**Product: single-boom face drilling jumbo**

**Who needs it**
- Small mines and tunnelling contractors that drill blast holes in narrow headings.
- Each rig is built to order for one customer, about 60 a year. Mine workshops must be able to repair it.

**Drilling**
- Arched headings up to 5 m wide and 5 m high, from one set-up.
- 45 mm holes, at least 3 m deep, with 15 kN at the bit.
- Holes stay parallel while the driver moves across the face.
- Holes into walls and roof as well.

**Travel**
- Passes 2.0 m of width and 2.4 m of headroom.
- No longer than 12 m, no heavier than 12.5 t.
- 8 km/h on the flat; climbs 1 in 7.
- Outer wheels turn within a 5.5 m radius.
- Moves between headings without a cable.

**Must fit**
- Mine supply: 400 V, 125 A socket, up to 45 m from the rig.
- Water: 1 inch claw coupling; flushing at 12 bar.
- Customers' drill steel: 3,700 mm rods, T38 at the drill end, R32 at the bit.

**Safety and environment**
- Wet, dusty, rough floors; falling rock.
- Overhead protection to ISO 3449.
- After a stop or loss of power, nothing restarts by itself.

**Price**
- Build cost below €300,000. Tooling must pay back at 60 a year.

## Design

**What the heading asks**

Two jobs pull against each other. At the face I need reach; on the way there I need a short, low, narrow machine. I size for 12.5 t, a level boom at full reach and 15 kN on the bit.

Drilling power comes from the mine's socket. A diesel could drill too, but it would run at full load at a closed face, so it only serves travel and setting up. The 55 kW pump motor draws 100 A, the water booster 8, the compressor 6 and the control transformer about 4. That makes 118 A of the 125 available.

**Getting round the corner**

I could steer the front wheels or bend the frame. Steered wheels would need a special front axle with jointed half-shafts. A hinge midway in the 2,800 mm wheelbase lets me buy two equal rigid axles. At 40 degrees the axle centres run on a radius of 1,400 / tan 20° = 3.85 m, and the outer tyres on about 4.75 m.

Two cylinders steer with 35 kNm. At full lock the front cross plate lands on welded stops about 250 mm from the hinge, with at most 35 / 0.25 = 140 kN, and the frames' weight can add as much again on one pin. The hinge therefore has two 70 mm pins, 267 mm apart, between 35 mm plates. A frame lock to ISO 10570 is stowed beside it.

Climbing 1 in 7 at 12.5 t takes about 21 kN with rolling resistance. The drop box gives 1,100 Nm, the axles multiply it by 16, and the wheel radius is 0.51 m, so 34 kN is there before losses. The rear axle rocks 8 degrees to keep all four wheels down.

**A boom that is short on the road**

With the boom straight and in, the rig is 10.9 m long. A fixed boom with the same reach would add 1,250 mm and break the 12 m limit, so the boom telescopes. The inner tube is S355, 175 x 16, and the outer S690, 230 x 16; the bronze pads between them still stand 765 mm apart at full reach. About 1.2 t of head, holder and feed, taken 3.4 m beyond the front pad, gives 40 kNm. On the inner tube's 441 cm³ that is 91 MPa. In roof drilling, 15 kN at 3.7 m adds 55 kNm, which makes about 216; what the pads' edges add to that in S355 is still to be worked out.

Parallel holes could come from sensors and a computer. I use oil instead. Two 140/98 cylinders under the boom lift it together and swing it against each other; two of 100 mm bore stand over its front end. The rear cylinders' rod side and the front ones' full bore are both 78.5 cm², so cross-piped they make equal strokes and the feed keeps its direction. This serves the price, and a mine fitter can repair it.

Lift has 172 kNm with the boom level. Boom and feed weigh about 2.32 t; even if all of it hung 5.7 m out, it would ask 130. With the boom level, swing has at least 48 kNm, against some 18 for the same weight on an 8 degree side slope. The six cross links are sand-cast in 42CrMo4, since one pattern for each size replaces a difficult weldment at every joint.

A bought helical actuator of 10.2 kNm rolls the feed. With the feed straight, 0.5 t at 0.6 m asks 3; dumped 90 degrees and run back, the drill's 0.17 t at 2.57 m and the beam's 0.33 t at 0.81 m ask about 7. The dump cylinder pulls 100 kN on 0.21 m with the feed level, or 21 kNm, against 15 kN x 0.746 m = 11 kNm of thrust and up to 7 from the feed's weight. Dumped 90 degrees, it still has 0.18 m. Roll and dump together reach walls and roof.

**Three metres of hole from a 4.9 m beam**

A direct feed cylinder with 3,455 mm of stroke would be about 7 m long when open. Mine has half the stroke and works through ropes that double it. At 170 bar its rod side pulls 32 kN; the ropes halve that to 16, which leaves 15 after a little friction. The bit parks 47 mm behind the nose pad, so the hole is 3,408 mm deep.

The beam is extruded 6063 aluminium, with stainless strips on its ribs and polyamide pads. A welded steel beam would need no die, but every 100 kg out there costs the lift 5.6 kNm, and one die gives ribs, rope space and cylinder tracks together.

The rock drill strikes 300 J at 62 Hz, an estimate to be tested. It needs 110 l/min at 230 bar, or 42 kW. An orbital motor turns the rod through 2.19:1 gears with up to 640 Nm. If the rod jams, percussion drops back so that the electric motor isn't overloaded. The drill's five housing blocks are milled from 42CrMo4 and set to each other by one round and one diamond pin at each joint. A bronze driver takes the wear from the shank's splines.

**Plate, pins and bought units**

At 60 a year, press tools wouldn't pay. Frames and hoods are laser-cut, bent and welded; plates are kept flat or singly curved where they can be. Bearing plates are bored, and pins are turned in a few common diameters. Axles, cylinders, pumps, diesel and valves are bought. Hand valves and relays do the control.

The driver sits under a 12 mm roof on two posts. It sinks 700 mm for travel and rises at the face. Four jacks of 105 kN each steady the rig; the front pair slides outward on beams.

**Hoses, cables and access**

Hoses cross the steering hinge in loops, in lanes on both sides of the drive shaft. A travelling drum at half the drill's speed takes up its seven hoses. The front jacks' hoses cross over their beams, where the boom cylinders would crush them with the boom right down; they must be led lower. The mains cable is 60 m on a reel; a switch sets the brakes with three turns left, about 6 m. The brake and pump relays hold themselves, so they stay off after a stop until a button is pressed.

Both frames are welded, bored and painted first, then hinged together. Wheels and jacks follow, then power units and reel, then the driver's station. The boom is built on a stand and pinned on; the feed beam slides into its holder, and the drill onto the beam. The roof follows, and the hood goes on after flushing and testing. Later the front doors and lower rear panels swing open, and the main pivots have grease nipples.

**Check against the brief**

- Heading 5 x 5 m, arched: met, except that the bottom corner holes start about 0.2 m above the floor, where the swing is on its stop and the shorter cylinder closed. Shorter boom cylinders would gain little, since the hose drum stands 0.14 m beyond the rod and meets the floor. To start lower, the driver must tip the feed nose down with the head cylinders, so these holes aren't parallel to the rest; how far the floor lets him is to be tested. This miss stays open: the drum must reach less far beyond the rod and the boom cylinders close further, unless the buyer, who is still to be asked, takes these holes tipped. Crown reach is 1.5 + 3.85 sin 65° + 0.14 + 0.75 = 5.9 m. The arch's shoulder needs 40 degrees of lift with 20 of swing, which opens the longer cylinder to 1,556 mm of its 1,591.
- Depth: met, 3.41 m. The 45 mm bit and the rods fit.
- 15 kN at the bit: met by the feed; straight up, the 0.23 t of drill and rod raise the pressure to about 195 bar of the 210 available. In the worst slanted wall and roof holes I estimate 477 kN on one boom cylinder. With 125 mm bore its valve would hold only 429 at 350 bar, and the boom would sink. The rear pair therefore has 140 mm bore, which holds 539 kN, with 13% in hand. These holes are still missed, since the 50 mm pins of the cylinder links don't bear the load: half of 477 kN at 41.5 mm is 9.9 kNm, or 810 MPa, and their 42CrMo4 yields at about 650. They must be 65 mm, which gives 370, with links, forks and lugs to suit. The 50 mm ball pins at the boom see 515 MPa at 26.5 mm, a margin of only 1.26, so they must grow too; until then such holes get less thrust. Its 98 mm rods keep the rod side at 78.5 cm², to match the front pair. At 210 bar on the full bore that rod side could reach 412, so lift and swing have their reliefs at 175, which keeps it to 343.
- Parallel holes: met in principle by equal areas; drift through leakage is to be tested, and the driver aims by eye.
- Width: met, 1.78 m over hinges and water inlet. Length: met, 10.9 m.
- Headroom: the carrier meets it at 2.1 m. With the boom level, the hose drum would stand at 2.53 m, which misses, so the driver travels with the boom 5 degrees down. That takes off 2,600 sin 5° = 227 mm and gives 2.30 m; the hoses' room in that posture is to be tested.
- Mass: met by estimate, 11.1 t.
- Speed: met, 10 km/h on the diesel, with no cable. Gradient and turning radius: met.
- Supply: met, 118 A; 54 m of usable cable. How hot the layers left on the reel get isn't shown; the cable's coiled rating must be worked out, and may ask for thicker cores.
- Water: the 1 inch coupling is met. The 12 bar at the drill are met by estimate: at 1.1 l/s some 20 m of 16 mm hose take about 4 bar, so the booster gives 16; the loss is to be tested. That is 1.8 kW of water, which leaves the 4 kW motor enough for the pump's own losses. The flushing valve is one for 25 bar, since one for 16 would have nothing in hand.
- ISO 3449: to be tested.
- Wet, dusty, rough floors: the rocking axle lets one rear wheel stand 0.2 m above the other. The cabinet has a door gasket and cable glands, but neither its tightness nor the slip ring's is proven; both need a spray and dust test.
- No restart: met by the circuit; to be tested on each rig.
- Build cost and payback of tooling: not costed. The oil-held parallel holes, the bought axles and cylinders, and plate work without press tools serve them.

The boom is the weak spot. In roof drilling I estimate up to 330 MPa in the outer tube under the pads' edges, so that comes first in testing. S355 would leave a margin of 1.08 where 1.5 is usual, on a boom with people near it. The outer tube is therefore S690, which gives 2.1 but needs preheated welding, in the mine's workshop too. It doesn't help the welds against fatigue, so those beside the pads are still to be checked.

design.py (build123d, millimetres) builds the pieces and their assembly, and ends with product, the parts list, where each made piece names the folder of its shop programs. Its other words: bodies: what moves as one, the first standing still; joins: how the copies of a body hold; joints: a tree, each at 0 in the pose drawn; stops: copies that meet at the end of a range; loops: pins that close a linkage; couples: gears, screws, belts and cables; rolls: how it runs on the floor; cables: drawn only; order: each copy with the way it comes from, and how far; show: about six seconds of the product at work; along: threaded on before the wire is fixed; seat: steadied by a rider; in_place: wound, tied or threaded where it sits; yearly: how many are made in a year; spec: the ratings, loads, sizes and flows of such a product; drives: what moves each axis; tools: tool points with their payload; tolerances: datums, sizes and fits that matter, by piece. Part 1 of 8:

FILE: design.py
"""Single-boom face drilling jumbo. x forward, y to the driver's left, z up; x = 0 at the steering hinge."""

from collections import namedtuple
from functools import cache
from math import acos, asin, atan, atan2, copysign, cos, degrees, hypot, pi, radians, sin, sqrt, tan

from build123d import *


X, Y, Z = Vector(1, 0, 0), Vector(0, 1, 0), Vector(0, 0, 1)
SIDES = (-1, 1)  # right, left
CUT = Mode.SUBTRACT


def grid(us, vs):
    return [(u, v) for u in us for v in vs]


def circle_of(radius, count, start=0, about=(0, 0)):
    turns = [radians(start + 360 * k / count) for k in range(count)]
    return [(about[0] + radius * cos(a), about[1] + radius * sin(a)) for a in turns]


# ---------------------------------------------------------------- sizes

PITCH = {3: 0.5, 6: 1, 8: 1.25, 10: 1.5, 12: 1.75, 16: 2, 20: 2.5, 24: 3}
CLEAR = {3: 3.2, 6: 6.6, 8: 9, 10: 11, 12: 13.5, 16: 17.5, 20: 22, 24: 26}
HEXAGON = {6: (10, 4, 5.2), 8: (13, 5.3, 6.8), 10: (16, 6.4, 8.4), 12: (18, 7.5, 10.8), 16: (24, 10, 14.8), 20: (30, 12.5, 18), 24: (36, 15, 21.5)}
FINE, PORT_DEPTH, REAMED = {10: 1, 16: 1.5, 20: 1.5, 24: 1.5}, 12, (10, 16, 25)  # port threads, ISO 9974
PLAY, TIGHT = 0.1, 0.08  # pins run this much under their bores; ground bushes are this much over their honed seats
CLOSURE = 0.1  # a pivot's bush is bored this much over size, as the press closes it by about 0.07
EDGE_BREAK = (0.3, 0.5)  # the cut edges of all sheet and plate are brushed round by this much before bending, welding and coating
Pivot = namedtuple("Pivot", "d flange screw spots bush long")
BIG = Pivot(70, 130, 10, [(-50, 0), (50, 0)], 85, 50)
HEAVY = Pivot(50, 94, 8, [(-37, 0)], 60, 42)
MID = Pivot(40, 84, 8, [(-32, 0)], 50, 35)
SMALL = Pivot(30, 72, 8, [(-26, 0)], 38, 40)
PIN_HEAD, THRUST, GREASE_REACH = 10, 3, 105  # a pin's flange, a bush's flange, and the longest grease way

# Wheels and drive line
HALF, AXLE_X, AXLE_Z, TRACK = 875, 1400, 510, 745
HUB_FACE, RIM_DISC, WHEEL_BOLTS = 780, 14, circle_of(137.5, 8)
ROCK, STEER, AXLE_RATIO = 8, 40, 16
AXLE_PAD, AXLE_BOLTS, TRUNNION, HANGER_X, HANGER_T = 90, (-98, 98), 150, 225, 50
HANGER_BOLTS, HANGER_CLAMPS = (460, 580), grid((-140, 140), (430, 610))
PINION_FACE, DROP_FACES, FLANGE_T, FLANGE_BOLTS = 325, (-850, -560), 14, circle_of(50, 4, 45)
DROP_BOLTS = grid((-105, 105), (470, 810))
CROSS_AT, CARDAN_SLIP, YOKE = 130, 22, 55  # each cross from the steering hinge; the slip is 15.7 at the steering stops, and 17.7 with a cylinder closed

# Rear frame and hood
FRAME_Y, FRAME_T, FRAME_TOP, BELLY = 250, 25, 1000, 410
FRAME_IN, FRAME_OUT = FRAME_Y - FRAME_T / 2, FRAME_Y + FRAME_T / 2
TIE_X, HINGE_WALL, HINGE_Z, HINGE_T, TONGUE_T = -1860, -600, (670, 937), 35, 50
HINGE_GAP = TONGUE_T + THRUST + 2
HINGE_R, HINGE_ROOT, HINGE_WEB, WEB_T, WEB_IN = 100, HINGE_WALL + 120, (130, 520), 20, 22  # the webs' ends along the plates' edges
STOP_FOOT, STOP_FACE = (60, 360), (215, 285)  # along the hinge plate's edge, and across the cross plate
LOCK_AT, LOCK_Y, LOCK_Z, LOCK_L, LOCK_T, LOCK_PIN, LOCK_EYE = (-520, 320), 290, 570, 500, 25, 24, 38  # frame lock
CLIP_WIRE, CLIP_BITE = 4, 0.2  # the lock pins' spring clips
STEER_Z, STEER_BASE, STEER_ROD, STEER_LUG, EYE_W = 810, (-815, 400), (95, 290), 20, 50
SKIN, SKIRT_T, WALL_T = 3, 12, 10
HOOD_TOP, HOOD_SLOPE, SHOULDER_IN, SHOULDER_UP = 1870, 9.5, 55, 250
HOOD_FRONT, HOOD_SEAM, TAPER_X, GUARD, TAIL = -560, -2060, -2835, (-3120, 742), (-3285, 430)
TAIL_T, TAIL_LOW, WAIST, SKIRT_TOP, LAP, SEAM = 20, 570, 1210, 765, 50, 2
SKIRT_IN = HALF - SKIN - SKIRT_T
ARCH_X, ARCH_Z, ARCH_R = -1350, 560, 630
MID_WALL, WING_TOP, BAY_TOP = ARCH_X - ARCH_R, ARCH_Z + ARCH_R + WALL_T, BELLY + 20
ARCH_SCREWS = [(-2015, 790), (-650, 740)]
TOP_SCREWS, SLOPE_SCREWS = (-1950, -1310, -670), (-2740, -2160)
TAIL_SCREWS, TOP_SCREW_IN = (-3060, -2900), 95
LATCHES = (-2585, 875), (-740, 1025)
PANEL_HINGES, DOOR_HINGES, KNUCKLE, LEAF_T, DOOR_DROP, COVER_LIFT = (880, 1130), (1270, 1540), 9, 10, 1.5, 27  # on the seam between the covers
CAM_AT, CAM_T, CAM_W, CAMS, CAM_TURN = SKIN + SKIRT_T + 0.2, 4, 22, (80, 215), 25
EYES, EYE_T, BEACON = [(-1810, 450), (-3185, 345)], 20, (-2930, 400)
TAIL_LAMPS, REVERSE_LAMPS, TAIL_STOP = grid((-330, 330), (1370, 1470)), grid((-330, 330), (770,)), (-330, 1130)
GUIDE_W, GUIDE_Z, GUIDE_D, PLUG = 200, (1180, 1520), 30, (120, 900)
WATER_INLET, CORNER_SCREWS = (-610, 620), (-790, -640)
GUARD_SLITS, GUARD_SLIT = (-90, 90), (120, 16)  # along each corner guard's fold, from its middle

# Machinery in the rear frame
REEL_X, REEL_Z, REEL_R, REEL_Y, REEL_TUBE, REEL_CORE = -2480, 1310, 600, 135, 30, 610
REEL_END, REEL_PAD, REEL_BOLTS, PILLOW_Y = 320, REEL_Z - 69.8, (-92, 92), FRAME_Y + 26
PILLOW_FOOT, PILLOW_RING = (241, 70, 25), (-25.4, 39.7)  # UCP212
CLEAT_X, CLEAT_BOLTS, CLEAT_SLEEVE, HAND_HOLES = (235, 275), grid((255,), (-28, 28)), 41, circle_of(190, 4, 45)
REEL_SOCKETS, REEL_BORE, CORE_ENTRY, CORE_SLANT, CORE_HOLE = (32, 42), 34, 60, 35, -90
MOTOR_X, MOTOR_Z, MOTOR_BOLTS, PUMP_BOLTS = -1140, FRAME_TOP + 20, circle_of(250, 8, 22.5), circle_of(95, 4, 45)
COWL_D, COWL_H, COWL_GAP, COWL_STAYS = 390, 60, 22, circle_of(140, 3, 60)
REAR_JACK, JACK_BOLTS, FOOT_H = (-2135, 735), grid((-62, 62), (-62, 62)), 30
BAY_UNIT, BAY_BOLTS = (-2525, 530), grid((-270, 270), (-170, 170))
MOUNT_H, BLOWER, BLOWER_MOUTH = 30, (-190, 565), 150
SHIELD_Z, SHIELD_REAR, SHIELD_Y, SHIELD_SCREWS, LEDGE_Y = 1186, -3000, 835, (-2950, -2720, -2240, -2050), 290
DUCT_X, DUCT_Y, DUCT_LOW, RUN_WIRE = (-2370, -2210), (-828, -615), 888, (-2240, -530)
COOLER, COOLER_BOLTS, COOLER_L, BRAKE_VALVE, BRAKE_BOLTS, BRAKE_LINE = (778, 1415), grid((-33, 33), (-172, 172)), 450, -2050, (-86, 86), 700
WING_UNIT, WING_BOLTS = (-1470, 600), grid((-460, 460), (-170, 170))
AUX_UNIT, AUX_BOLTS = (-770, 600), grid((-130, 130), (-170, 170))
BATTERY, SHELF, BATTERY_RODS, ISOLATOR, EARTH = (278, 175, 175), (-2970, 485, 975), (-205, 205), (112, 272), (-180, -165)
TUB_T, LID_T, TUB_LIFT, CABINET, OIL_TUB, FUEL_TUB = 6, 12, 20, (840, 400, 460), (840, 420, 365), (460, 400, 350)
DOOR_SCREWS, GEAR_SCREWS = grid((-402, -134, 134, 402), (40, 460)) + grid((-402, 402), (250,)), (-45, 45)
DOOR_OPENING, GASKET_GAP = (385, 55, 445), 2.5
TIMER, SAFETY_RELAY, START_RELAY, FUSE_BREAKER, AUX_BREAKER = (20, 330), (68, 330), (110, 330), (-125, 140), (350, 330)
CONTACTORS, BREAKER, TRANSFORMER, BOARD_AT = grid((-335, -240, -145, -50), (330,)), (-250, 140), (10, 140), (222, 300)
BOARD, BOARD_HOLES, STANDOFF, SUPPLY_X = (180, 80), grid((-85, -3, 85), (-35, 35)), 12, -76
CHANNELS, TERMINAL_Y, POLE = {"LIGHT": -44, "RUN": -16, "START": 12, "BRAKE": 40, "PUMP": 68}, 32, 5.08
TERMINALS = {"switch": (0, 1), "hold": (-11.5, 1), "load": (-7.5, -1), "permit": (-21.5, -1)}  # the first pole from its relay, and the upper or lower edge
GLANDS = {"supply": (170, 105), "lamps": (170, 150), "run": (235, 85), "station": (250, 130), "roof": (222, 215), "sensor": (260, 180),
          "tail stop": (150, 400), "reel": (190, 400), "start": (230, 400), "brake": (270, 400)}
MOTOR_GLAND, CABINET_EARTH = (345, 170), (360, 80)
LID_PORTS, OIL_HATCH, OIL_DRAIN, SUCTION = {"sensor": (0, 100)}, (-250, 60), (-300, -165), (-210, 100)
FILTER_AT, FILTER_BOWL, FILTER_SCREWS, FILTER_INLET, BAFFLE, SENSOR_STEM = (260, 0), 130, circle_of(82.5, 4, 45), 70, (90, 270), 280
FUEL_PORTS, FUEL_HATCH, HATCH_D, HATCH_T, HATCH_SCREWS = {"cock": (-115, -130)}, (40, 70), (160, 220), 8, circle_of(95, 6)
DOOR_LIP, RIB_DEPTH = -2450, 100

# Ways for hoses and cables
LANE_Y, LANE_Z = (160, 205, 184), (590, 545, 500, 570, 521)  # two columns and three rows, then the gaps between them
MAINS_IN, FUEL_LINE, STARTER_LINE, TRAVEL_LINE, SUCTION_LINE = (-130, 130), (-2640, 520), (-2300, 655), (-3000, 720), (-3080, 178, 620)
JACK_LINE, FLOOR_LINE, STOP_LINE, POST_LINE, POST_EXIT = (-1740, 860), (400, 570), 275, 42, 2722

# Front frame, station and roof
CROSS_X, CROSS_T, CROSS_Y, STEP_Z, FLOOR_Z, SEAT_Z, DECK_T = 175, 25, 360, 340, 650, 1050, 12
POST, POST_SIZE, SLEEVE, BOX_WALL, STATION_TOP = (250, 790), 120, 140, 8, 1855
STATION_X, STATION_R, STATION_T, BAND_Z, REFLECTOR_TURN, REFLECTOR_Z = 390, 812, 8, (1705, 1765), 66, 1405
BODY_Y, DASH_X, DASH_T, DASH_TOP, KICK = 860, 1020, 8, 1835, (800, 800, 1130)
HOUSING_IN, HOUSING_T, HOUSING_NOSE, GUARD_R = 560, 6, (1400, 1720, 1610), 560
SEAT_AT, SEAT_BOLTS, CUSHION = 440, grid((-150, 150), (-150, 150)), 345  # with seat and roof right down there is 1020 over the cushion
SEAT_LIFT, SEAT_COLUMN = 150, 240  # raised, it brings the eye to 1940, over dash, wall and hood
TAIL_CAMERA, FRONT_CAMERA_Z, MONITOR = (0, 1610), 1450, (140, 1630)
WELL_X, WELL_TOP, SLING_HOLE, KNEE, NECK_LOW = 1042, 1160, (1175, 1625), (900, 1400), 740
VALVES, VALVE_BOLTS, SECTIONS, WHEEL_AT = [(490, 1740), (300, 1500)], (-218, 218), 8, (-60, 1480)
DRILL_VALVE, DRILL_VALVE_BOLTS, FLUSH_VALVE, FLUSH_VALVE_BOLTS = (-470, 1740), (-60, 60), (-320, 1740), (-48, 48)
EXTINGUISHERS, EXTINGUISHER_BOLTS, STOPS = [(-790, 1300), (-670, 1300)], (-130, 130), [(-660, 900), (-250, 1600)]
PEDAL, BRAKE_PEDAL, PEDAL_BOLTS, SWITCH_BOX = (960, -90), (960, 90), (-55, 55), (-370, 1520)
HORN = (-430, 1300)  # on the front of the dash
ROOF_TOP, ROOF_T, ROOF_Y, ROOF_FRONT, ROOF_R, ROOF_DEEP, ROOF_LIFT = 2800, 12, 865, 1300, 920, (205, 130), 700
ROOF_X, FASCIA_T, ROOF_BEAMS, ROOF_BEAM, POST_LOW, POST_CAP = 400, 6, (250, 800), (120, 60, 8), 1450, 2754
ROOF_LAMP_TURN, ROOF_LAMP_Z, WORK_LAMPS = 12, 2690, (-620, 0, 620)
JACK_X, JACK_Y, BEAM_Z, BEAM_TUBE, JACK_BEAM, BEAM_HALF, BEAM_PIN = 2070, 760, {-1: 685, 1: 465}, (160, 200), (SLEEVE, 180), 590, 653  # with the boom right down, its cylinders pass 8 over the upper tube
SOLE_T, CAP_T, GUSSET_L, TUBE_WALL = 20, 25, 400, 12
JACK_SLEEVE, JACK_UP, JACK_DOWN, JACK_SPREAD, REAR_JACK_UP = (300, 960), 260, 140, 790, 340

# Boom
SWING_X, BOOM_Z, SWING, SWING_STOP, LINK_TAIL = 1440, 1500, 18, 35, (100, 30, 50)
LINK, LINK_H, LINK_W, LINK_D, LUG_OUT, LUG_T, CHEEK_T = 170, 220, 180, 130, 110, 40, 30
SMALL_LINK, SMALL_H, SMALL_W, SMALL_D, TINE, RIB_Y, RIB_T = 80, 146, 96, 90, 25, 115, 25
LINK_BLEND = {LINK_D: 3, SMALL_D: 2}  # the inside corners of the quenched links
TRIPOD_X, TRIPOD_Y, TRIPOD_Z, ANCHOR, ANCHOR_GAP, ANCHOR_T = 100, 200, -330, (1290, 105, -250), 56, 25
PLATE_T, PLATE_LOW, BRACKET_T, BOOM_BOLTS = 40, -455, 30, grid((-190, 190), (-160, -60, 40, 140)) + grid((-60, 60), (-330,))
BOOM_L, BOOM_END, END_T, OUTER, INNER, BOOM_WALL, OUTER_END, TELESCOPE = 2600, 160, 30, 230, 175, 16, 2390, 1250
PAD_X, PAD_BOLTS, INNER_START, SADDLE_Z, SADDLE_T, HOOD_T = (295, 2310), (-45, 45), 215, 125, 30, 25
PAD_ROOM = 140  # the inner boom stands this far out while the front wear pads go in
EYE_BALL = 80  # spherical plain bearing GE 50 FW, whose inner ring is 56 wide
SADDLE_X, ANCHOR_FOOT, ANCHOR_CHEEK_T, HOOD_Y, VALVE_OUT = (-90, 330), (-55, 300), 12, 131, 100  # from the ball, along the boom
HOOD_TOP_T, HOOD_LAP = 8, 5  # at full lift the head cylinders pass over this plate's edges
ROLL_Z, ROLL_L, ROLL_BOLTS, CASING_Y = 140, 838, circle_of(120, 8, 22.5), 146
HOSE_GUIDES, GUIDE_REACH, HEAD_GUIDE_Z, HOSE_RING = (520, 950), 100, 60, (-230, 20)
DUMP_X, DUMP_BASE, DUMP_ARM, HOLDER_W, HOLDER_X = 1090, (230, -250), (198, -198), 200, (160, 1760)
FEED_AT, EXTENSION, EXTEND_Z, EXTEND_X, HOLDER_SEATS = (-2160, 530), 1250, 215, (250, 1850), (270, 1650)

# Feed
BEAM_L, RIB, RIB_SIZE, BEAM_SIDE, BEAM_TOP, STRIP_T = 4880, (74, 78), 22, 70, 82, 1
SHOE_L, SHOE_TOP, SHOE_Y, SHOE_BOLTS, SLIDE_T = 160, 106, 111, (-50, 50), 16
FEED_TRAVEL, END_PLATE, END_BOLTS, SHEAVE_OUT = 3455, 25, grid((-72, 72), (-78, 78)), 110
ROPE_TOP, ROPE_IN, ROPE_END, TERMINAL_L, SHEAVE_W, SHEAVE_CHEEK = 95, 62, (30, 56), 70, 94, 12
END_SHEAVE_Z = (ROPE_TOP - ROPE_IN) / 2
CARRIER_X, CARRIER_PINS, CARRIER_W, CARRIER_T = 3900, (0, 120, 270), 98, 10
BARREL_SHOE_T, BARREL_SHOE_SCREWS = 8, grid((32,), (-9, 9))
DRUM_X, DRILL_X, CRADLE_SHOES, STEADY_X, STEADY_REACH, TIE_Y = 85, 180, (80, 720), 3030, 200, 155
DRUM_AT, ROD_Z, DRILL_BOLTS, ROPE_BOLTS = -100, 216, grid((45, 675), (-45, 45)), grid((360, 440), (-20, 20))
DRILL_DOWELS, ROPE_DOWEL, ROPE_EYES = grid((690,), (-18, 18)), (400, 0), [(80, 118), (720, -118)]
CLAMP_X, BUFFER, BUFFER_Y = (320, 480), (25, 20), 22.5
NOSE_X, NOSE_T, NOSE_PAD, GUIDE_SCREWS = 200, 16, (20, 45), (-40, 40)  # the bit parks 47 behind the pad, and drills 3408 deep
TRAY_X, TRAY_Y, TRAY_Z, TRAY_ARMS, HOSE_POST, HOSE_HOOK = (1380, 3520), -215, 30, (1450, 2300, 3450), 2300, 1150
DRUM_D, DRUM_CORE, DRUM_FLANGE, STEADY_SHEAVE, STEADY_SHEAVE_Y, STEADY_THREAD = 296, 250, 4, (110, 29), -105, SLIDE_T - 1
# On the drum, from below: its rope; percussion pressure and return (DN19); two for rotation and the water (DN16); damper oil and air (DN6).
# The oil hoses are compact spiral hose, which bends to a radius of 120.
DRUM_LINES, POST_STAGGER, POST_ROPES = (6, 30, 30, 25, 25, 25, 13, 13), (20, -18), grid((36,), (130.5, 155))
SIDE_BOLTS, LUG_BOLTS = (-35, 35), grid((-45, 125), (-34, 34))

# Rock drill, along its axis from the back face
BACK_END, CYLINDER_END, MIDDLE_END, GEAR_END, COVER_END, DRILL_L = 90, 440, 660, 770, 810, 1008
DRILL_FOOT, DRILL_TOP, SIDE_RODS, FRONT_DOWELS, HEAD_FLANGE, FRONT_PLATE = 94, 88, grid((-64, 64), (-70, 70)), grid((-60, 60), (0,)), 20, 30
MODULE, CHUCK_TEETH, PINION_TEETH, GEAR_X = 3, 46, 21, (718, 762)
PINION_Y = MODULE * (CHUCK_TEETH + PINION_TEETH) / 2
PINION_BEARING, PINION_HUB, SHIM, SPLINES, CHUCK_HEX = (40, 68, 15), 672, 1, (8, 42, 52, 9), 60
CUP_W, CAGE_ROOM = 16, (102, 4)  # 32916: the cup bears on a shoulder of this bore, and cone and cage run this far clear
BEARING, STRIKE_X, STROKE, SHANK_FLOAT, SHANK_L, ROD_L = (80, 110, 20), 740, 30, 12, 435, 3700
BLOCK_W, BLOCK_H, DOWELS, COVER_DOWELS, GALLERY_Y, FLUSH_X = 110, 164, grid((-38, 38), (-38,)), grid((110,), (-62, 62)), 33, 70
# A round dowel and a diamond pin set each housing to the next; the diamond's narrow lands let their distance stray by 0.075 either way
DOWEL_D, DOWEL_L, DIAMOND_SHANK, DIAMOND_D, DIAMOND_LAND, DIAMOND_W = 10, 20, 10.03, 9.97, 2, 8
HAMMER_BORE, HAMMER_RODS, HAMMER_TAIL, HAMMER_RUN, GUIDE_SEAT, GUIDE_L, SEAL_L = 50, (36, 45), 80, 40, 62, 50, 30
GUIDE_TIGHT, GUIDE_BORES, BUSH_AT, AIR_AT = 0.04, (36.03, 45.03), 120, 138  # the press closes each guide by 0.03, which leaves the piston 0.04
VALVE_D, VALVE_Z, VALVE_AT, VALVE_L, VALVE_STROKE, BIAS_D = 25, 54, 30, 120, 16, 16
VALVE_PORTS, VENT_AT, RING_D, RING_W, VALVE_GROOVES = (62, 116), 9, 32, 18, (11, 22, 93.5, 102, 110.5)  # pressure and return, each with a ring gallery
INTAKE_AT, RETURN_AT, SIGNAL_AT, LANDS = 256, 202, 227.5, (128, 199, 233, 246)  # from the cylinder's rear face, the piston at its blow
DAMPER_D, DAMPER_AT, DAMPER_TRAVEL, DAMPER_RINGS, LINER = (50, 72), 150, 6, (130, 200), (84, 48)
RING_LEAD = (3, 4)  # 20 degrees, for an O-ring: wider by, long
SEAL_SEAT, FLUSH_D, SAE_A, SAE_A_PILOT = 1.9, 10, (-53.2, 53.2), 82.55

# Cylinders: bore, rod, stroke, base mount to the bottom of the bore, mount to mount when closed
Ram = namedtuple("Ram", "bore rod stroke foot closed stop_tube", defaults=[0])
PISTON, GLAND = 40, 45
STEER_RAM = Ram(80, 45, 420, 100, 700)
REAR_JACK_RAM = Ram(80, 50, REAR_JACK_UP + JACK_DOWN, 20, 0)
FRONT_JACK_RAM = Ram(80, 50, JACK_UP + JACK_DOWN, 25, JACK_SLEEVE[1] - FOOT_H - DECK_T - JACK_UP)
BEAM_RAM = Ram(50, 30, JACK_SPREAD, 25, BEAM_HALF + BEAM_PIN)
ROOF_RAM = Ram(50, 36, ROOF_LIFT, 25, POST_CAP - DECK_T - FLOOR_Z - DECK_T - ROOF_LIFT)
TRIPOD_RAM = Ram(140, 98, 471, 125, 1120, 179)  # the ends of its stroke stop the lift at -30 and 65 degrees
HEAD_RAM = TRIPOD_RAM._replace(bore=100, rod=56)
TELESCOPE_RAM = Ram(80, 50, TELESCOPE, 25, BOOM_L - 2 * (BOOM_END + END_T))
DUMP_RAM = Ram(90, 45, 410, 65, 655)
EXTEND_RAM = Ram(63, 45, EXTENSION, 110, EXTEND_X[1] - EXTEND_X[0])
FEED_RAM = Ram(70, 50, FEED_TRAVEL / 2, 25, CARRIER_X - FEED_TRAVEL / 2)


# ---------------------------------------------------------------- sketches and features


def shape(*corners):
    """A polygon; a corner (u, v, r) is rounded."""
    with BuildSketch() as sketch:
        Polygon(*[corner[:2] for corner in corners], align=None)
        for u, v, r in (corner for corner in corners if len(corner) == 3):
            fillet(sketch.vertices().sort_by_distance((u, v, 0))[0], r)
    return sketch.sketch


def oblong(u0, u1, v0, v1, r=0):
    return shape(*[(*corner, r) if r else corner for corner in ((u0, v0), (u1, v0), (u1, v1), (u0, v1))])


def both_sides(*corners):
    """A polygon from the corners of its half on the side of +u."""
    return shape(*corners, *[(-corner[0], *corner[1:]) for corner in reversed(corners) if corner[0]])


def lug(*points):
    """A taut outline, anticlockwise, round corners (u, v) and circles (u, v, r)."""
    discs = [(Vector(p[0], p[1]), p[2] if len(p) == 3 else 0) for p in points]
    lines = []
    for (a, ra), (b, rb) in zip(discs, discs[1:] + discs[:1]):
        turn = atan2((b - a).Y, (b - a).X) - acos((ra - rb) / (b - a).length)
        out = Vector(cos(turn), sin(turn))
        lines.append((a + out * ra, b + out * rb))
    with BuildSketch() as sketch:
        with BuildLine():
            for (a, b), (c, _) in zip(lines, lines[1:] + lines[:1]):
                Line(a, b)
                if (c - b).length > 0.001:
                    TangentArc(b, c, tangent=b - a)
        make_face()
    return sketch.sketch


def disc(d, at=(0, 0)):
    with BuildSketch() as sketch, Locations(at):
        Circle(d / 2)
    return sketch.sketch


def hexagon(flats):
    return shape(*circle_of(flats / sqrt(3), 6))


def prism(sketch, start, end, axis="z", mode=Mode.ADD):
    """A sketch in (y, z), (x, z) or (x, y), extruded along x, y or z from start to end."""
    plane, way = {"x": (Plane.YZ, X), "y": (Plane.XZ, Y), "z": (Plane.XY, Z)}[axis]
    extrude(sketch.moved(Pos(way * start) * plane.location), amount=end - start, dir=way, mode=mode)


def plate(sketch, thick):
    prism(sketch, -thick / 2, thick / 2)


def block(x0, x1, y0, y1, z0, z1, r=0, mode=Mode.ADD):
    prism(oblong(x0, x1, y0, y1, r), z0, z1, mode=mode)


def window(sketch):
    prism(sketch, -100, 100, mode=CUT)


def turned(*profile, axis="z", at=(0, 0, 0), mode=Mode.ADD):
    """A profile of (diameter, place along the axis), revolved."""
    way = {"x": X, "y": Y, "z": Z}[axis]
    half = shape(*[(p[0] / 2, *p[1:]) for p in profile])
    revolve(half.moved(Plane(at, z_dir=way).location * Plane.XZ.location), Axis(at, way), mode=mode)


def bar(d, start, way, length, mode=Mode.ADD):
    with Locations(Plane(start, z_dir=way)):
        Cylinder(d / 2, length, align=(Align.CENTER, Align.CENTER, Align.MIN), mode=mode)


def drill(d, starts, way, depth):
    with Locations(*[Plane(start, z_dir=way) for start in starts]):
        Cylinder(d / 2, depth, align=(Align.CENTER, Align.CENTER, Align.MIN), mode=CUT)


def holes(d, points):
    """Through a plate."""
    with Locations(*points):
        Hole(d / 2)


def tapped(d, starts, way, depth):
    """Blind threads, with three pitches of core hole below them."""
    drill(d, starts, way, depth)
    drill(core(d), starts, way, depth + 3 * PITCH[d])


def core(d):
    return round(d - PITCH[d] + 0.01, 1)


Port = namedtuple("Port", "at way d depth thread", defaults=[0])


def bore_ports(ports):
    """Drilled ways with the drill's point at their ends; a thread at the mouth takes a plug or a fitting."""
    for port in ports:
        drilled = [(port.d, port.depth + 0.5 * (port.d in REAMED))]
        if port.thread:
            drill(port.thread, [port.at], port.way, PORT_DEPTH)
            drilled += [(port.thread - FINE[port.thread], PORT_DEPTH + 5)] * (port.thread - FINE[port.thread] > port.d)
        for d, depth in drilled:
            drill(d, [port.at], port.way, depth)
            point = d - 0.4 * (d in REAMED)
            with Locations(Plane(Vector(port.at) + port.way * depth, z_dir=port.way)):
                Cone(point / 2, 0, 0.3 * point, align=(Align.CENTER, Align.CENTER, Align.MIN), mode=CUT)


def pin_seat(pivot, at=(0, 0)):
    holes(pivot.d, [at])
    holes(pivot.screw, [(at[0] + u, at[1] + v) for u, v in pivot.spots])


def hollow_section(w, h, wall, start, end, axis="z"):
    prism(oblong(-w / 2, w / 2, -h / 2, h / 2, 2 * wall), start, end, axis)
    prism(oblong(wall - w / 2, w / 2 - wall, wall - h / 2, h / 2 - wall, wall), start, end, axis, CUT)


def rolled(radius, thick, z0, z1, start, end):
    """A strip rolled about z to this inside radius, between two angles."""
    revolve(oblong(radius, radius + thick, z0, z1).moved(Rot(0, 0, start) * Plane.XZ.location), Axis.Z, end - start)


def folded(thick, *facets, radius=None):
    """Bent sheet from the corners of its facets on the middle surface; each further facet begins with its bend line."""
    middle = (radius or 1.5 * thick) + thick / 2
    facets = [[Vector(p) for p in facet] for facet in facets]
    normals = [sum((a.cross(b) for a, b in zip(f, f[1:] + f[:1])), Vector()).normalized() for f in facets]
    bends = []
    for child, (a, b, *_) in enumerate(facets[1:], 1):
        way = (b - a).normalized()
        parent, k = next((i, k) for i, f in enumerate(facets[:child]) for k in range(len(f))
                         if all((p - a).cross(way).length < 0.01 for p in (f[k - 1], f[k])))
        into = [normals[parent].cross(facets[parent][k] - facets[parent][k - 1]).normalized(), normals[child].cross(way)]
        bends.append((a, way, into, [(parent, k), (child, 1)]))
    for a, way, into, edges in bends:
        angle = pi - acos(into[0].dot(into[1]))
        ends = []
        for (i, k), inward in zip(edges, into):  # both facets give up the bend's setback
            f = facets[i]
            for this, other in ((k - 1, k - 2), (k, (k + 1) % len(f))):
                slide = f[other] - f[this]
                f[this] += slide * (middle * tan(angle / 2) / slide.dot(inward))
            ends.append(sorted((k - 1, k), key=lambda n: f[n].dot(way)))
        places = [[(facets[i][n] - a).dot(way) for n in pair] for (i, _), pair in zip(edges, ends)]
        span = max(p[0] for p in places), min(p[1] for p in places)
        for (i, _), pair, place in zip(edges, ends, places):
            for n, now, end in zip(pair, place, span):
                if abs(end - now) < middle:
                    facets[i][n] += way * (end - now)
        centre = a + (into[0] + into[1]).normalized() * (middle / cos(angle / 2))
        out = (a + into[0] * (middle * tan(angle / 2)) - centre).normalized()
        section = [centre + way * s + out * (middle + t * thick / 2) for s, t in ((span[0], -1), (span[1], -1), (span[1], 1), (span[0], 1))]
        revolve(Face(Wire.make_polygon(section)), Axis(centre, into[1].cross(into[0])), degrees(angle))
    for facet, normal in zip(facets, normals):
        extrude(Face(Wire.make_polygon([p - normal * (thick / 2) for p in facet])), amount=thick, dir=normal)


def strip(thick, line, start, end, axis="y", radius=None):
    """Sheet bent along a line of points in (y, z), (x, z) or (x, y), from start to end along x, y or z."""
    point = {"x": lambda p, w: (w, *p), "y": lambda p, w: (p[0], w, p[1]), "z": lambda p, w: (*p, w)}[axis]
    folded(thick, *[[point(a, start), point(a, end), point(b, end), point(b, start)] for a, b in zip(line, line[1:])], radius=radius)


def left_hand(part):
    with BuildPart() as p:
        add(part)
        mirror(about=Plane.XZ, mode=Mode.REPLACE)
    return p.part


# ---------------------------------------------------------------- places


def along(y):
    """For a plate that is drawn in (x, z)."""
    return Pos(0, y, 0) * Plane.XZ.location


def across(x, side=1):
    """For a plate that is drawn in (y, z); side -1 turns it over."""
    return Pos(x, 0, 0) * Rot(0, 0, 90 - 90 * side) * Plane.YZ.location


def level(z, side=1):
    """For a plate that is drawn in (x, y); side -1 turns it over."""
    return Pos(0, 0, z) * Rot(90 - 90 * side, 0, 0)


def aim(at, way, x=None):
    """z along way."""
    return Plane(Vector(at), x_dir=x, z_dir=way).location


def spot(place, *point):
    return (place * Pos(*point)).position


def heading(place, way):
    return spot(place, way) - place.position


def keepers(pivot, pins):
    """The screws in the flanges of these pins."""
    return [pin * Pos(u, v, PIN_HEAD) for pin in pins for u, v in pivot.spots]


# ---------------------------------------------------------------- standard parts, pins and bushes


@cache
def bolt(d, length):
    with BuildPart() as p:
        prism(hexagon(HEXAGON[d][0]), 0, HEXAGON[d][1])
        bar(d, (0, 0, 0), -Z, length)
    return p.part


@cache
def cap_screw(d, length):
    with BuildPart() as p:
        bar({3: 5.5, 6: 10, 8: 13, 10: 16, 12: 18}[d], (0, 0, 0), Z, d)
        bar(d, (0, 0, 0), -Z, length)
        prism(hexagon({3: 2.5, 6: 5, 8: 6, 10: 8, 12: 10}[d]), d / 2, d, mode=CUT)
    return p.part


@cache
def button_screw(d, length):
    with BuildPart() as p:
        turned((0, -length), (d, -length), (d, 0), (1.75 * d, 0), (1.75 * d, 0.15 * d), (1.3 * d, 0.55 * d, 0.4 * d), (0, 0.55 * d))
        prism(hexagon(0.6 * d), 0.2 * d, d, mode=CUT)
    return p.part


@cache
def nut(d, height=None):
    with BuildPart() as p:
        prism(hexagon(HEXAGON[d][0]), 0, height or HEXAGON[d][2])
        Hole(d / 2)
    return p.part


@cache
def lock_nut(d):
    with BuildPart() as p:
        prism(hexagon(HEXAGON[d][0]), 0, HEXAGON[d][2])
        turned((0, 0), (1.4 * d, 0), (1.2 * d, 0.3 * d), (0, 0.3 * d), at=(0, 0, HEXAGON[d][2]))
        Hole(d / 2)
    return p.part


@cache
def o_ring(bore, cord):
    with BuildPart() as p:
        Torus((bore + cord) / 2, cord / 2)
    return p.part


@cache
def dowel(d, length):
    with BuildPart() as p:
        bar(d, (0, 0, 0), Z, length)
    return p.part


def pin_ports(d, length):
    """From the nipple in a pin's flange to its bush, or to the room between its two bushes."""
    outlet = min(length / 2, GREASE_REACH)
    return [Port((0, 0, PIN_HEAD), -Z, 9, PIN_HEAD + outlet + 4, 10), Port((0, d / 2, -outlet), -Y, 5, d / 2)]


def flanged_pin(pivot, length, greased=True, groove=False):
    """Its flange lies on z = 0, and a screw through it keeps the pin in and from turning."""
    d, head, middle = pivot.d - PLAY, pivot.flange, -length / 2
    ring = [(d, middle - 4), (pivot.d - 3, middle - 4), (pivot.d - 3, middle + 4), (d, middle + 4)] * groove
    with BuildPart() as p:
        turned((0, -length), (d - 4, -length), (d, 4 - length), *ring, (d, 0), (head, 0), (head, PIN_HEAD - 1), (head - 2, PIN_HEAD), (0, PIN_HEAD))
        holes(CLEAR[pivot.screw], pivot.spots)
        bore_ports(pin_ports(pivot.d, length) * greased)
    return p.part


@cache
def make_grease_nipple():
    with BuildPart() as p:
        prism(hexagon(11), 0, 4)
        bar(10, (0, 0, 0), -Z, 6)
        turned((0, 1), (7, 4), (0, 4), mode=CUT)
    return p.part


def sleeve(bore, outside, length, edge=1):
    with BuildPart() as p:
        turned((bore + edge, 0), (outside - 2 * edge, 0), (outside, edge), (outside, length - edge), (outside - 2 * edge, length),
               (bore + edge, length), (bore, length - edge / 2), (bore, edge / 2))
    return p.part


def grooved_sleeve(bore, outside, length, at):
    """Grease or air comes round its groove and in through a hole."""
    with BuildPart() as p:
        add(sleeve(bore, outside, length))
        turned((round(outside) - 3, at - 3), (outside + 1, at - 3), (outside + 1, at + 3), (round(outside) - 3, at + 3), mode=CUT)
        bore_ports(sleeve_ports(bore, outside, at))
    return p.part


def sleeve_ports(bore, outside, at):
    return [Port((0, outside / 2, at), -Y, 5, (outside - bore) / 2 + 1)]


def flanged_bush(pivot):
    """Its flange takes the pivot's end thrust."""
    bore, seat, flange, top = pivot.d + CLOSURE, pivot.bush + TIGHT, pivot.bush + 20, pivot.long
    with BuildPart() as p:
        turned((bore + 1, 0), (seat - 2, 0), (seat, 1), (seat, top - THRUST), (flange, top - THRUST), (flange, top), (bore + 1, top), (bore, top - 0.5), (bore, 0.5))
    return p.part


@cache
def make_big_bush():
    return flanged_bush(BIG)


@cache
def make_small_bush():
    return flanged_bush(HEAVY)


# ---------------------------------------------------------------- bought cylinders: along z, barrel from its base mount, rod from its end mount


def barrel(ram):
    outside, top = round(1.2 * ram.bore), ram.foot + PISTON + ram.stop_tube + ram.stroke
    turned((0, ram.foot - 25), (outside - 8, ram.foot - 25), (outside, ram.foot - 21), (outside, top + GLAND - 4), (outside - 8, top + GLAND),
           (ram.rod + PLAY, top + GLAND), (ram.rod + PLAY, top), (ram.bore, top), (ram.bore, ram.foot), (0, ram.foot))


def piston_rod(ram, end=0):
    low = ram.foot - ram.closed
    high = low + PISTON + ram.stop_tube
    turned((0, low), (ram.bore - PLAY, low), (ram.bore - PLAY, high), (ram.rod, high), (ram.rod, end), (0, end))


def cross_tube(pivot, width, neck):
    """An eye with its own bush, about x, on a neck that runs this far along z."""
    bar(pivot.d + 30, (-width / 2, 0, 0), X, width)
    block(-18, 18, -22, 22, *sorted((0, neck)))
    drill(pivot.d, [(-width / 2, 0, 0)], X, width)


def stud_barrel(ram, stud):
    with BuildPart() as p:
        barrel(ram)
        bar(24, (0, 0, 0), -Z, stud)
    return p.part


def stud_rod(ram, stud):
    with BuildPart() as p:
        piston_rod(ram)
        bar(24, (0, 0, 0), Z, stud)
    return p.part


def eye_barrel(ram, pivot, width):
    with BuildPart() as p:
        barrel(ram)
        cross_tube(pivot, width, ram.foot - 20)
        block(-25, 25, -0.6 * ram.bore - 30, 8 - 0.6 * ram.bore, ram.foot + 20, ram.foot + 110)  # load-holding valve
    return p.part


def eye_rod(ram, pivot, width):
    with BuildPart() as p:
        piston_rod(ram, -pivot.d / 2 - 8)
        cross_tube(pivot, width, -pivot.d)
    return p.part


def between(base, end, pin):
    """The places of a cylinder's barrel and rod."""
    way = Vector(end) - Vector(base)
    return aim(base, way, pin), aim(end, way, pin)


# ---------------------------------------------------------------- wheels and drive line

WHEELS = [aim((x, 0, AXLE_Z), Y * s, X) for x in (-AXLE_X, AXLE_X) for s in SIDES]
FLANGES = [(PINION_FACE - AXLE_X, 1), (DROP_FACES[0], -1), (DROP_FACES[1], 1), (AXLE_X - PINION_FACE, -1)]
AXLES = [Pos(-AXLE_X, 0, AXLE_Z), Pos(AXLE_X, 0, AXLE_Z) * Rot(0, 0, 180)]
HANGER_PORT, AXLE_BUSH = Port((0, AXLE_Z - 115, 0), Y, 9, 32, 10), (TRUNNION + 2 * CLOSURE, TRUNNION + 20.1)


@cache
def make_tyre():
    low, high = TRACK - 128, TRACK + 128
    with BuildPart() as p:
        turned((508, TRACK - 89), (590, TRACK - 89), (700, low, 60), (940, low, 50), (2 * AXLE_Z, low + 22, 20), (2 * AXLE_Z, high - 22, 20),
               (940, high, 50), (700, high, 60), (590, TRACK + 89), (508, TRACK + 89))
        for z, start in ((low + 45, 0), (high - 45, 6)):  # tread bars, staggered
            with Locations((0, 0, z)), PolarLocations(AXLE_Z, 30, start):
                Box(44, 30, 130, mode=CUT)
    return p.part


@cache
def make_rim():
    face = HUB_FACE + RIM_DISC
    with BuildPart() as p:  # 7.0-20, centred on the hub's pilot of 221
        turned((221, HUB_FACE), (400, HUB_FACE), (440, HUB_FACE - 45), (484, HUB_FACE - 45), (484, TRACK - 104), (584, TRACK - 104), (584, TRACK - 89),
               (508, TRACK - 89), (508, TRACK + 89), (584, TRACK + 89), (584, TRACK + 124, 12), (510, TRACK + 124, 12), (484, TRACK + 80),
               (484, face - 45), (450, face - 45), (410, face, 15), (221, face))
        holes(CLEAR[20], WHEEL_BOLTS)
    return p.part


@cache
def make_axle():
    half = [(300, 110), (200, 170), (150, 190), (150, 430), (250, 470), (250, 600), (200, 620), (200, 730)]
    with BuildPart() as p:
        turned((0, -730), *[(d, -y) for d, y in reversed(half)], *half, (0, 730), axis="y")
        turned((0, -260), (TRUNNION - PLAY, -260), (TRUNNION - PLAY, -199.5), (190, -199.5), (190, 199.5), (TRUNNION - PLAY, 199.5),
               (TRUNNION - PLAY, 290), (0, 290), axis="x")
        for s in SIDES:
            block(-122, 122, s * FRAME_Y - 50, s * FRAME_Y + 50, AXLE_PAD - 30, AXLE_PAD)
            drill(120, [(0, s * 660, 0)], Y * s, 40.4)
        drill(CLEAR[20], [(x, s * FRAME_Y, AXLE_PAD) for x in AXLE_BOLTS for s in SIDES], -Z, 30)
        drill(50 + PLAY, [(0, -730, 0)], Y, 1460)
        drill(50 + PLAY, [(0, 0, 0)], X, 290)
        drill(80, [(100, 0, 0)], X, 40.4)
    return p.part


@cache
def make_axle_hub():
    with BuildPart() as p:
        turned((0, 1), (50, 1), (50, 660.2), (119, 660.2), (119, 700.2), (50, 700.2), (50, 731), (240, 731), (240, 750), (330, 750),
               (330, HUB_FACE), (220.8, HUB_FACE), (220.8, 845, 18), (120, 845), (110, 852), (0, 852))
        holes(20, WHEEL_BOLTS)
    return p.part


def shaft_flange(x, way, d):
    """A companion flange whose face is at x and looks along way."""
    bar(124, (x, 0, 0), -X * way, FLANGE_T)
    drill(d, [(x, y, z) for y, z in FLANGE_BOLTS], -X * way, FLANGE_T)


@cache
def make_axle_pinion():
    with BuildPart() as p:
        turned((0, 26), (50, 26), (50, 100.2), (79, 100.2), (79, 140.2), (50, 140.2), (50, PINION_FACE), (0, PINION_FACE), axis="x")
        shaft_flange(PINION_FACE, 1, 10)
    return p.part


@cache
def make_axle_hanger():
    with BuildPart() as p:
        plate(oblong(-FRAME_IN, FRAME_IN, AXLE_Z - 115, AXLE_Z + 115), HANGER_T)
        holes(TRUNNION + 20, [(0, AXLE_Z)])
        holes(7, HANGER_CLAMPS)  # for clamping on the mill
        for s in SIDES:
            tapped(16, [(s * FRAME_IN, z, 0) for z in HANGER_BOLTS], -X * s, 36)
        bore_ports([HANGER_PORT])
    return p.part


@cache
def make_axle_bush():
    return grooved_sleeve(*AXLE_BUSH, HANGER_T, HANGER_T / 2)


@cache
def make_drop_box():
    face = HINGE_WALL - FRAME_T
    with BuildPart() as p:
        prism(oblong(-130, 130, -110, 350, 50), face - 170, face, "x")
        turned((0, face - 170), (170, face - 170), (170, face - 195), (130, face - 205), (130, face - 370, 20), (0, face - 370), axis="x", at=(0, 0, 240))
        drill(50 + PLAY, [(face, 0, 0)], -X, 170)
        drill(120, [(face - 60, 0, 0)], -X, 50.4)
        drill(16, [(face, y, z - AXLE_Z) for y, z in DROP_BOLTS], -X, 35)
    return p.part


@cache
def make_drop_box_shaft():
    with BuildPart() as p:
        bar(50, (DROP_FACES[0], 0, 0), X, DROP_FACES[1] - DROP_FACES[0])
        bar(119, (HINGE_WALL - FRAME_T - 60.2, 0, 0), -X, 50)
        for x, s in zip(DROP_FACES, SIDES):
            shaft_flange(x, s, 10)
    return p.part


@cache
def make_rear_cardan():
    with BuildPart() as p:
        bar(60, (PINION_FACE - AXLE_X, 0, 0), X, DROP_FACES[0] + AXLE_X - PINION_FACE)
        shaft_flange(PINION_FACE - AXLE_X, -1, CLEAR[10])
        shaft_flange(DROP_FACES[0], 1, CLEAR[10])
    return p.part


def yoke(d, length):
    """From a cross at the origin along x; it takes the arms that lie along y."""
    prism(lug((0, 0, 19), (YOKE + 18, -19), (YOKE + 18, 19)), -62, 62, "y")
    block(-20, YOKE, -46, 46, -20, 20, mode=CUT)
    drill(24 + PLAY, [(0, -62, 0)], Y, 124)
    bar(d, (YOKE, 0, 0), X, length - YOKE)


def cardan_end(length):
    with BuildPart() as p:
        yoke(60, length)
        shaft_flange(length, 1, CLEAR[10])
    return p.part


@cache
def make_cardan_input():
    return cardan_end(-DROP_FACES[1] - CROSS_AT)


@cache
def make_cardan_output():
    return cardan_end(AXLE_X - PINION_FACE - CROSS_AT)


@cache
def make_cardan_sleeve():
    mouth, collar = 2 * CROSS_AT - YOKE - 18 - CARDAN_SLIP, CROSS_AT - 34
    with BuildPart() as p:
        yoke(70, mouth)
        prism(hexagon(40), collar, mouth, "x", CUT)
        drill(52.4, [(collar, 0, 0)], -X, CARDAN_SLIP + 10)
    return p.part


@cache
def make_cardan_slip():
    with BuildPart() as p:
        yoke(60, YOKE + 18)
        prism(hexagon(39.8), YOKE + 18, CROSS_AT + 35, "x")
        bar(52, (CROSS_AT + 35, 0, 0), X, 8)
    return p.part


@cache
def make_cardan_cross():
    with BuildPart() as p:  # the two share the steering angle equally, so the front shaft runs evenly
        Box(34, 40, 40)
        for way in (Y, Z):
            bar(24, way * -61, way, 122)
            bar(30, way * -45.8, way, 91.6)
    return p.part


# ---------------------------------------------------------------- rear frame

HOOD_PLAN = [(HOOD_FRONT, HALF), (TAPER_X, HALF), GUARD, TAIL]
HOOD_LEAN = Vector(0, SHOULDER_IN, SHOULDER_UP)
SLOPE = Pos(HOOD_SEAM, 0, HOOD_TOP) * Rot(0, -HOOD_SLOPE, 0)
TAPER = atan((HALF - GUARD[1]) / (TAPER_X - GUARD[0]))
ON_SLOPE = heading(SLOPE, Z)
UNDER_HOOD = HOOD_TOP - 2 * SKIN - WALL_T
COVER_SCREWS = [(-COOLER[0] - y, COOLER[1] + z) for y, z in COOLER_BOLTS if z < 0]
HINGE_FLANK = degrees(atan2(FRAME_IN, HINGE_ROOT) - acos(HINGE_R / hypot(FRAME_IN, HINGE_ROOT)))  # the way that a hinge plate's left edge faces
LOCK_FORK = [LOCK_Z + s * (LOCK_T + 1 + WEB_T) / 2 for s in SIDES]
LOCK_HOLE = (LOCK_AT[0] + sqrt(LOCK_L**2 - (LOCK_AT[1] - LOCK_Y) ** 2), LOCK_Y)  # on the front frame
LOCK_PINS = [Pos(LOCK_AT[0], LOCK_AT[1] + y, LOCK_FORK[1] + WEB_T / 2) for y in (0, LOCK_L)]
CLIP_AT = -(LOCK_T + 1 + 2 * WEB_T + CLIP_WIRE / 2 + 0.2)  # under the lower lug, from the pin's head


def hood_y(x, inset=0):
    """Half the hood's width at x, this far inside its skin."""
    lines = [(a, (a[1] - b[1]) / (a[0] - b[0])) for a, b in zip(HOOD_PLAN, HOOD_PLAN[1:])]
    return min(a[1] + slope * (x - a[0]) - inset * hypot(1, slope) for a, slope in lines)


def hood_z(x, below=0):
    return min(HOOD_TOP - below, HOOD_TOP - below / cos(radians(HOOD_SLOPE)) + (x - HOOD_SEAM) * tan(radians(HOOD_SLOPE)))


def flank(inset, *points):
    """Points (x, z) laid on the hood's right side."""
    return [Vector(x, -hood_y(x, inset), z) for x, z in points]


def top_screws(below):
    """Where the screws along the hood's top pass this depth, and which way their heads look."""
    flat = [(Vector(x, s * (HALF - TOP_SCREW_IN), HOOD_TOP - below), Z) for x in TOP_SCREWS for s in SIDES]
    return flat + [(Vector(x, s * (hood_y(x) - TOP_SCREW_IN), hood_z(x)) - ON_SLOPE * below, ON_SLOPE) for x in SLOPE_SCREWS + TAIL_SCREWS for s in SIDES]


def top_holes(d):
    for way in (Z, ON_SLOPE):
        drill(d, [at for at, up in top_screws(-1) if up == way], -way, 20)

@cache
def make_rear_side():
    stop = AXLE_Z + AXLE_PAD / cos(radians(ROCK)) + FRAME_OUT * tan(radians(ROCK))  # the rocking axle's pad ends here
    tail, seat = TAIL[0] + TAIL_T, REEL_PAD - 20
    with BuildPart() as p:
        plate(shape((tail, TAIL_LOW), (-2740, BELLY), (-AXLE_X - 140, BELLY), (-AXLE_X - 140, stop, 15), (-AXLE_X + 140, stop, 15), (-AXLE_X + 140, BELLY),
                    (HINGE_WALL, BELLY), (HINGE_ROOT, 560), (HINGE_ROOT, FRAME_TOP), (REEL_X + 330, FRAME_TOP, 100), (REEL_X + 140, seat),
                    (REEL_X - 140, seat), (REEL_X - 330, FRAME_TOP, 100), (tail, FRAME_TOP)), FRAME_T)
        holes(CLEAR[16], grid((-AXLE_X - HANGER_X, -AXLE_X + HANGER_X), HANGER_BOLTS))
        holes(130, [JACK_LINE])
        window(oblong(SUCTION_LINE[0] - 45, TRAVEL_LINE[0] + 65, TRAVEL_LINE[1] - 65, TRAVEL_LINE[1] + 65, 40))
        holes(50, [FUEL_LINE, STARTER_LINE])
    return p.part


def lane_windows():
    for s in SIDES:
        window(oblong(*sorted((s * (LANE_Y[0] - 26), s * (LANE_Y[1] + 19))), LANE_Z[2] - 40, LANE_Z[0] + 18, 15))


@cache
def make_hinge_wall():
    with BuildPart() as p:
        plate(both_sides((70, AXLE_Z + 75, 50), (70, BELLY), (FRAME_IN, BELLY), (FRAME_IN, FRAME_TOP)), FRAME_T)
        holes(CLEAR[16], DROP_BOLTS)
        lane_windows()
    return p.part


@cache
def make_hinge_plate():
    with BuildPart() as p:
        plate(lug((0, 0, HINGE_R), (HINGE_ROOT, FRAME_IN), (HINGE_WALL, FRAME_IN), (HINGE_WALL, -FRAME_IN), (HINGE_ROOT, -FRAME_IN)), HINGE_T)
        pin_seat(BIG)
    return p.part


@cache
def make_hinge_web():
    with BuildPart() as p:  # two of them close each pair of hinge plates to a box
        plate(oblong(*HINGE_WEB, -HINGE_GAP / 2, HINGE_GAP / 2), WEB_T)
    return p.part


@cache
def make_steering_stop():
    foot = [tuple(spot(Rot(0, 0, HINGE_FLANK), HINGE_R, s, 0))[:2] for s in STOP_FOOT]
    face = [tuple(spot(Rot(0, 0, STEER), CROSS_X, y, 0))[:2] for y in STOP_FACE]
    with BuildPart() as p:  # at full lock the cross plate lands on it, in line with the front frame's side: 140 kN, 65 MPa
        plate(shape(foot[0], *face, foot[1]), HINGE_T)
    return p.part


def lock_plate(outline, thick=WEB_T, pins=((0, 0),)):
    with BuildPart() as p:
        plate(outline, thick)
        holes(LOCK_PIN + 1, pins)
    return p.part


@cache
def make_lock_lug():
    wall, side = HOOD_FRONT - LOCK_AT[0], FRAME_OUT - LOCK_AT[1]
    return lock_plate(lug((0, 0, LOCK_EYE), (wall, 55), (wall, side), (25, side)))


@cache
def make_stowing_lug():
    wall = HOOD_FRONT - LOCK_AT[0]
    return lock_plate(lug((0, 0, LOCK_EYE - 6), (wall, 35), (wall, -35)))


@cache
def make_lock_tongue():
    reach = CROSS_X - LOCK_HOLE[0]
    return lock_plate(lug((0, 0, LOCK_EYE), (reach, -45), (reach, 45)))


@cache
def make_lock_bar():
    """The frame lock of ISO 10570, stowed. For service and slinging it swings forward, and its outer pin goes into the lock tongues: 120 kN."""
    return lock_plate(lug((0, 0, LOCK_EYE - 6), (0, LOCK_L, LOCK_EYE - 6)), LOCK_T, grid((0,), (0, LOCK_L)))


@cache
def make_lock_pin():
    with BuildPart() as p:
        turned((0, -80), (LOCK_PIN - 6, -80), (LOCK_PIN, -76), (LOCK_PIN, 0), (36, 0), (36, 4), (32, 6), (0, 6))
        drill(CLIP_WIRE + 0.2, [(0, -LOCK_PIN / 2, CLIP_AT)], Y, LOCK_PIN)
    return p.part


@cache
def make_spring_clip():
    grip = (LOCK_PIN + CLIP_WIRE) / 2 - CLIP_BITE
    with BuildPart() as p:  # one leg goes through the pin, and the other springs round it
        with BuildLine() as wire:
            leg = Line((0, -20), (0, 40))
            eye = JernArc(leg @ 1, leg % 1, grip / 2, -180)
            back = Line(eye @ 1, (grip, 0))
            bow = JernArc(back @ 1, back % 1, grip, -35)
            JernArc(bow @ 1, bow % 1, 6, 75)
        with BuildSketch(Plane(leg @ 0, z_dir=Y)):
            Circle(CLIP_WIRE / 2)
        sweep(path=wire.wire())
    return p.part


@cache
def make_frame_tie():
    with BuildPart() as p:
        plate(oblong(-FRAME_IN, FRAME_IN, BELLY, 800), FRAME_T)
        holes(80, grid((-175, 175), TRAVEL_LINE[1:]))
        holes(50, [(0, BRAKE_LINE)])
        holes(64, [SUCTION_LINE[1:]])
    return p.part


@cache
def make_motor_deck():
    with BuildPart() as p:
        plate(oblong(-285, 285, -280, 280, 20), MOTOR_Z - FRAME_TOP)
        holes(270.6, [(0, 0)])  # centres the motor's spigot
        holes(16, MOTOR_BOLTS)
    return p.part


def flat_lug(pivot, reach, half, thick, r):
    """Its bore is at the origin, and it is welded along u = -reach."""
    with BuildPart() as p:
        plate(lug((0, 0, r), (-reach, half), (-reach, -half)), thick)
        pin_seat(pivot)
    return p.part


@cache
def make_rear_steering_lug():
    return flat_lug(MID, STEER_BASE[1] - FRAME_OUT, 90, STEER_LUG, 48)


@cache
def make_bay_floor():
    with BuildPart() as p:
        plate(oblong(TAPER_X + 10, MID_WALL - WALL_T, FRAME_OUT, SKIRT_IN), BAY_TOP - BELLY)
        holes(10, [(BAY_UNIT[0] + x, BAY_UNIT[1] + y) for x, y in BAY_BOLTS])
        holes(12, [(REAR_JACK[0] + x, REAR_JACK[1] + y) for x, y in JACK_BOLTS])
        holes(60, [REAR_JACK, BAY_UNIT])  # the jack's rod, and the drain of sump or tank
    return p.part


@cache
def make_belly_plate():
    with BuildPart() as p:
        plate(oblong(-2740, TIE_X - FRAME_T / 2, -FRAME_IN, FRAME_IN), BAY_TOP - BELLY)
        holes(8, [(BRAKE_VALVE + x, 0) for x in BRAKE_BOLTS])
    return p.part


@cache
def make_battery_shelf():
    inner = FRAME_OUT - SHELF[1]
    with BuildPart() as p:
        plate(shape((160, inner), (160, 315, 30), (65, 315, 30), (65, 222, 15), (-135, 222, 15), (-162, 190, 15), (-235, 40, 15), (-235, -75, 15), (-200, -190, 15), (-200, inner)), 15)
        holes(8, grid((0,), BATTERY_RODS))
        holes(10, [ISOLATOR, EARTH])
    return p.part


@cache
def make_battery_frame():
    x, y = BATTERY[0] / 2 + 0.5, BATTERY[1] + 0.7
    with BuildPart() as p:
        plate(oblong(-x - 18, x + 18, -y - 18, y + 18, 15), 15)
        window(oblong(-x, x, -y, y, 4))
    return p.part


def hood_section():
    """The outer edge of a bulkhead, from the bottom up."""
    crease = HOOD_TOP - SHOULDER_UP - 10
    return [(SKIRT_IN, BELLY), (SKIRT_IN, SKIRT_TOP + LAP + 5), (HALF - SKIN, SKIRT_TOP + LAP + 15), (HALF - SKIN, crease), (HALF - SKIN - SHOULDER_IN, UNDER_HOOD)]
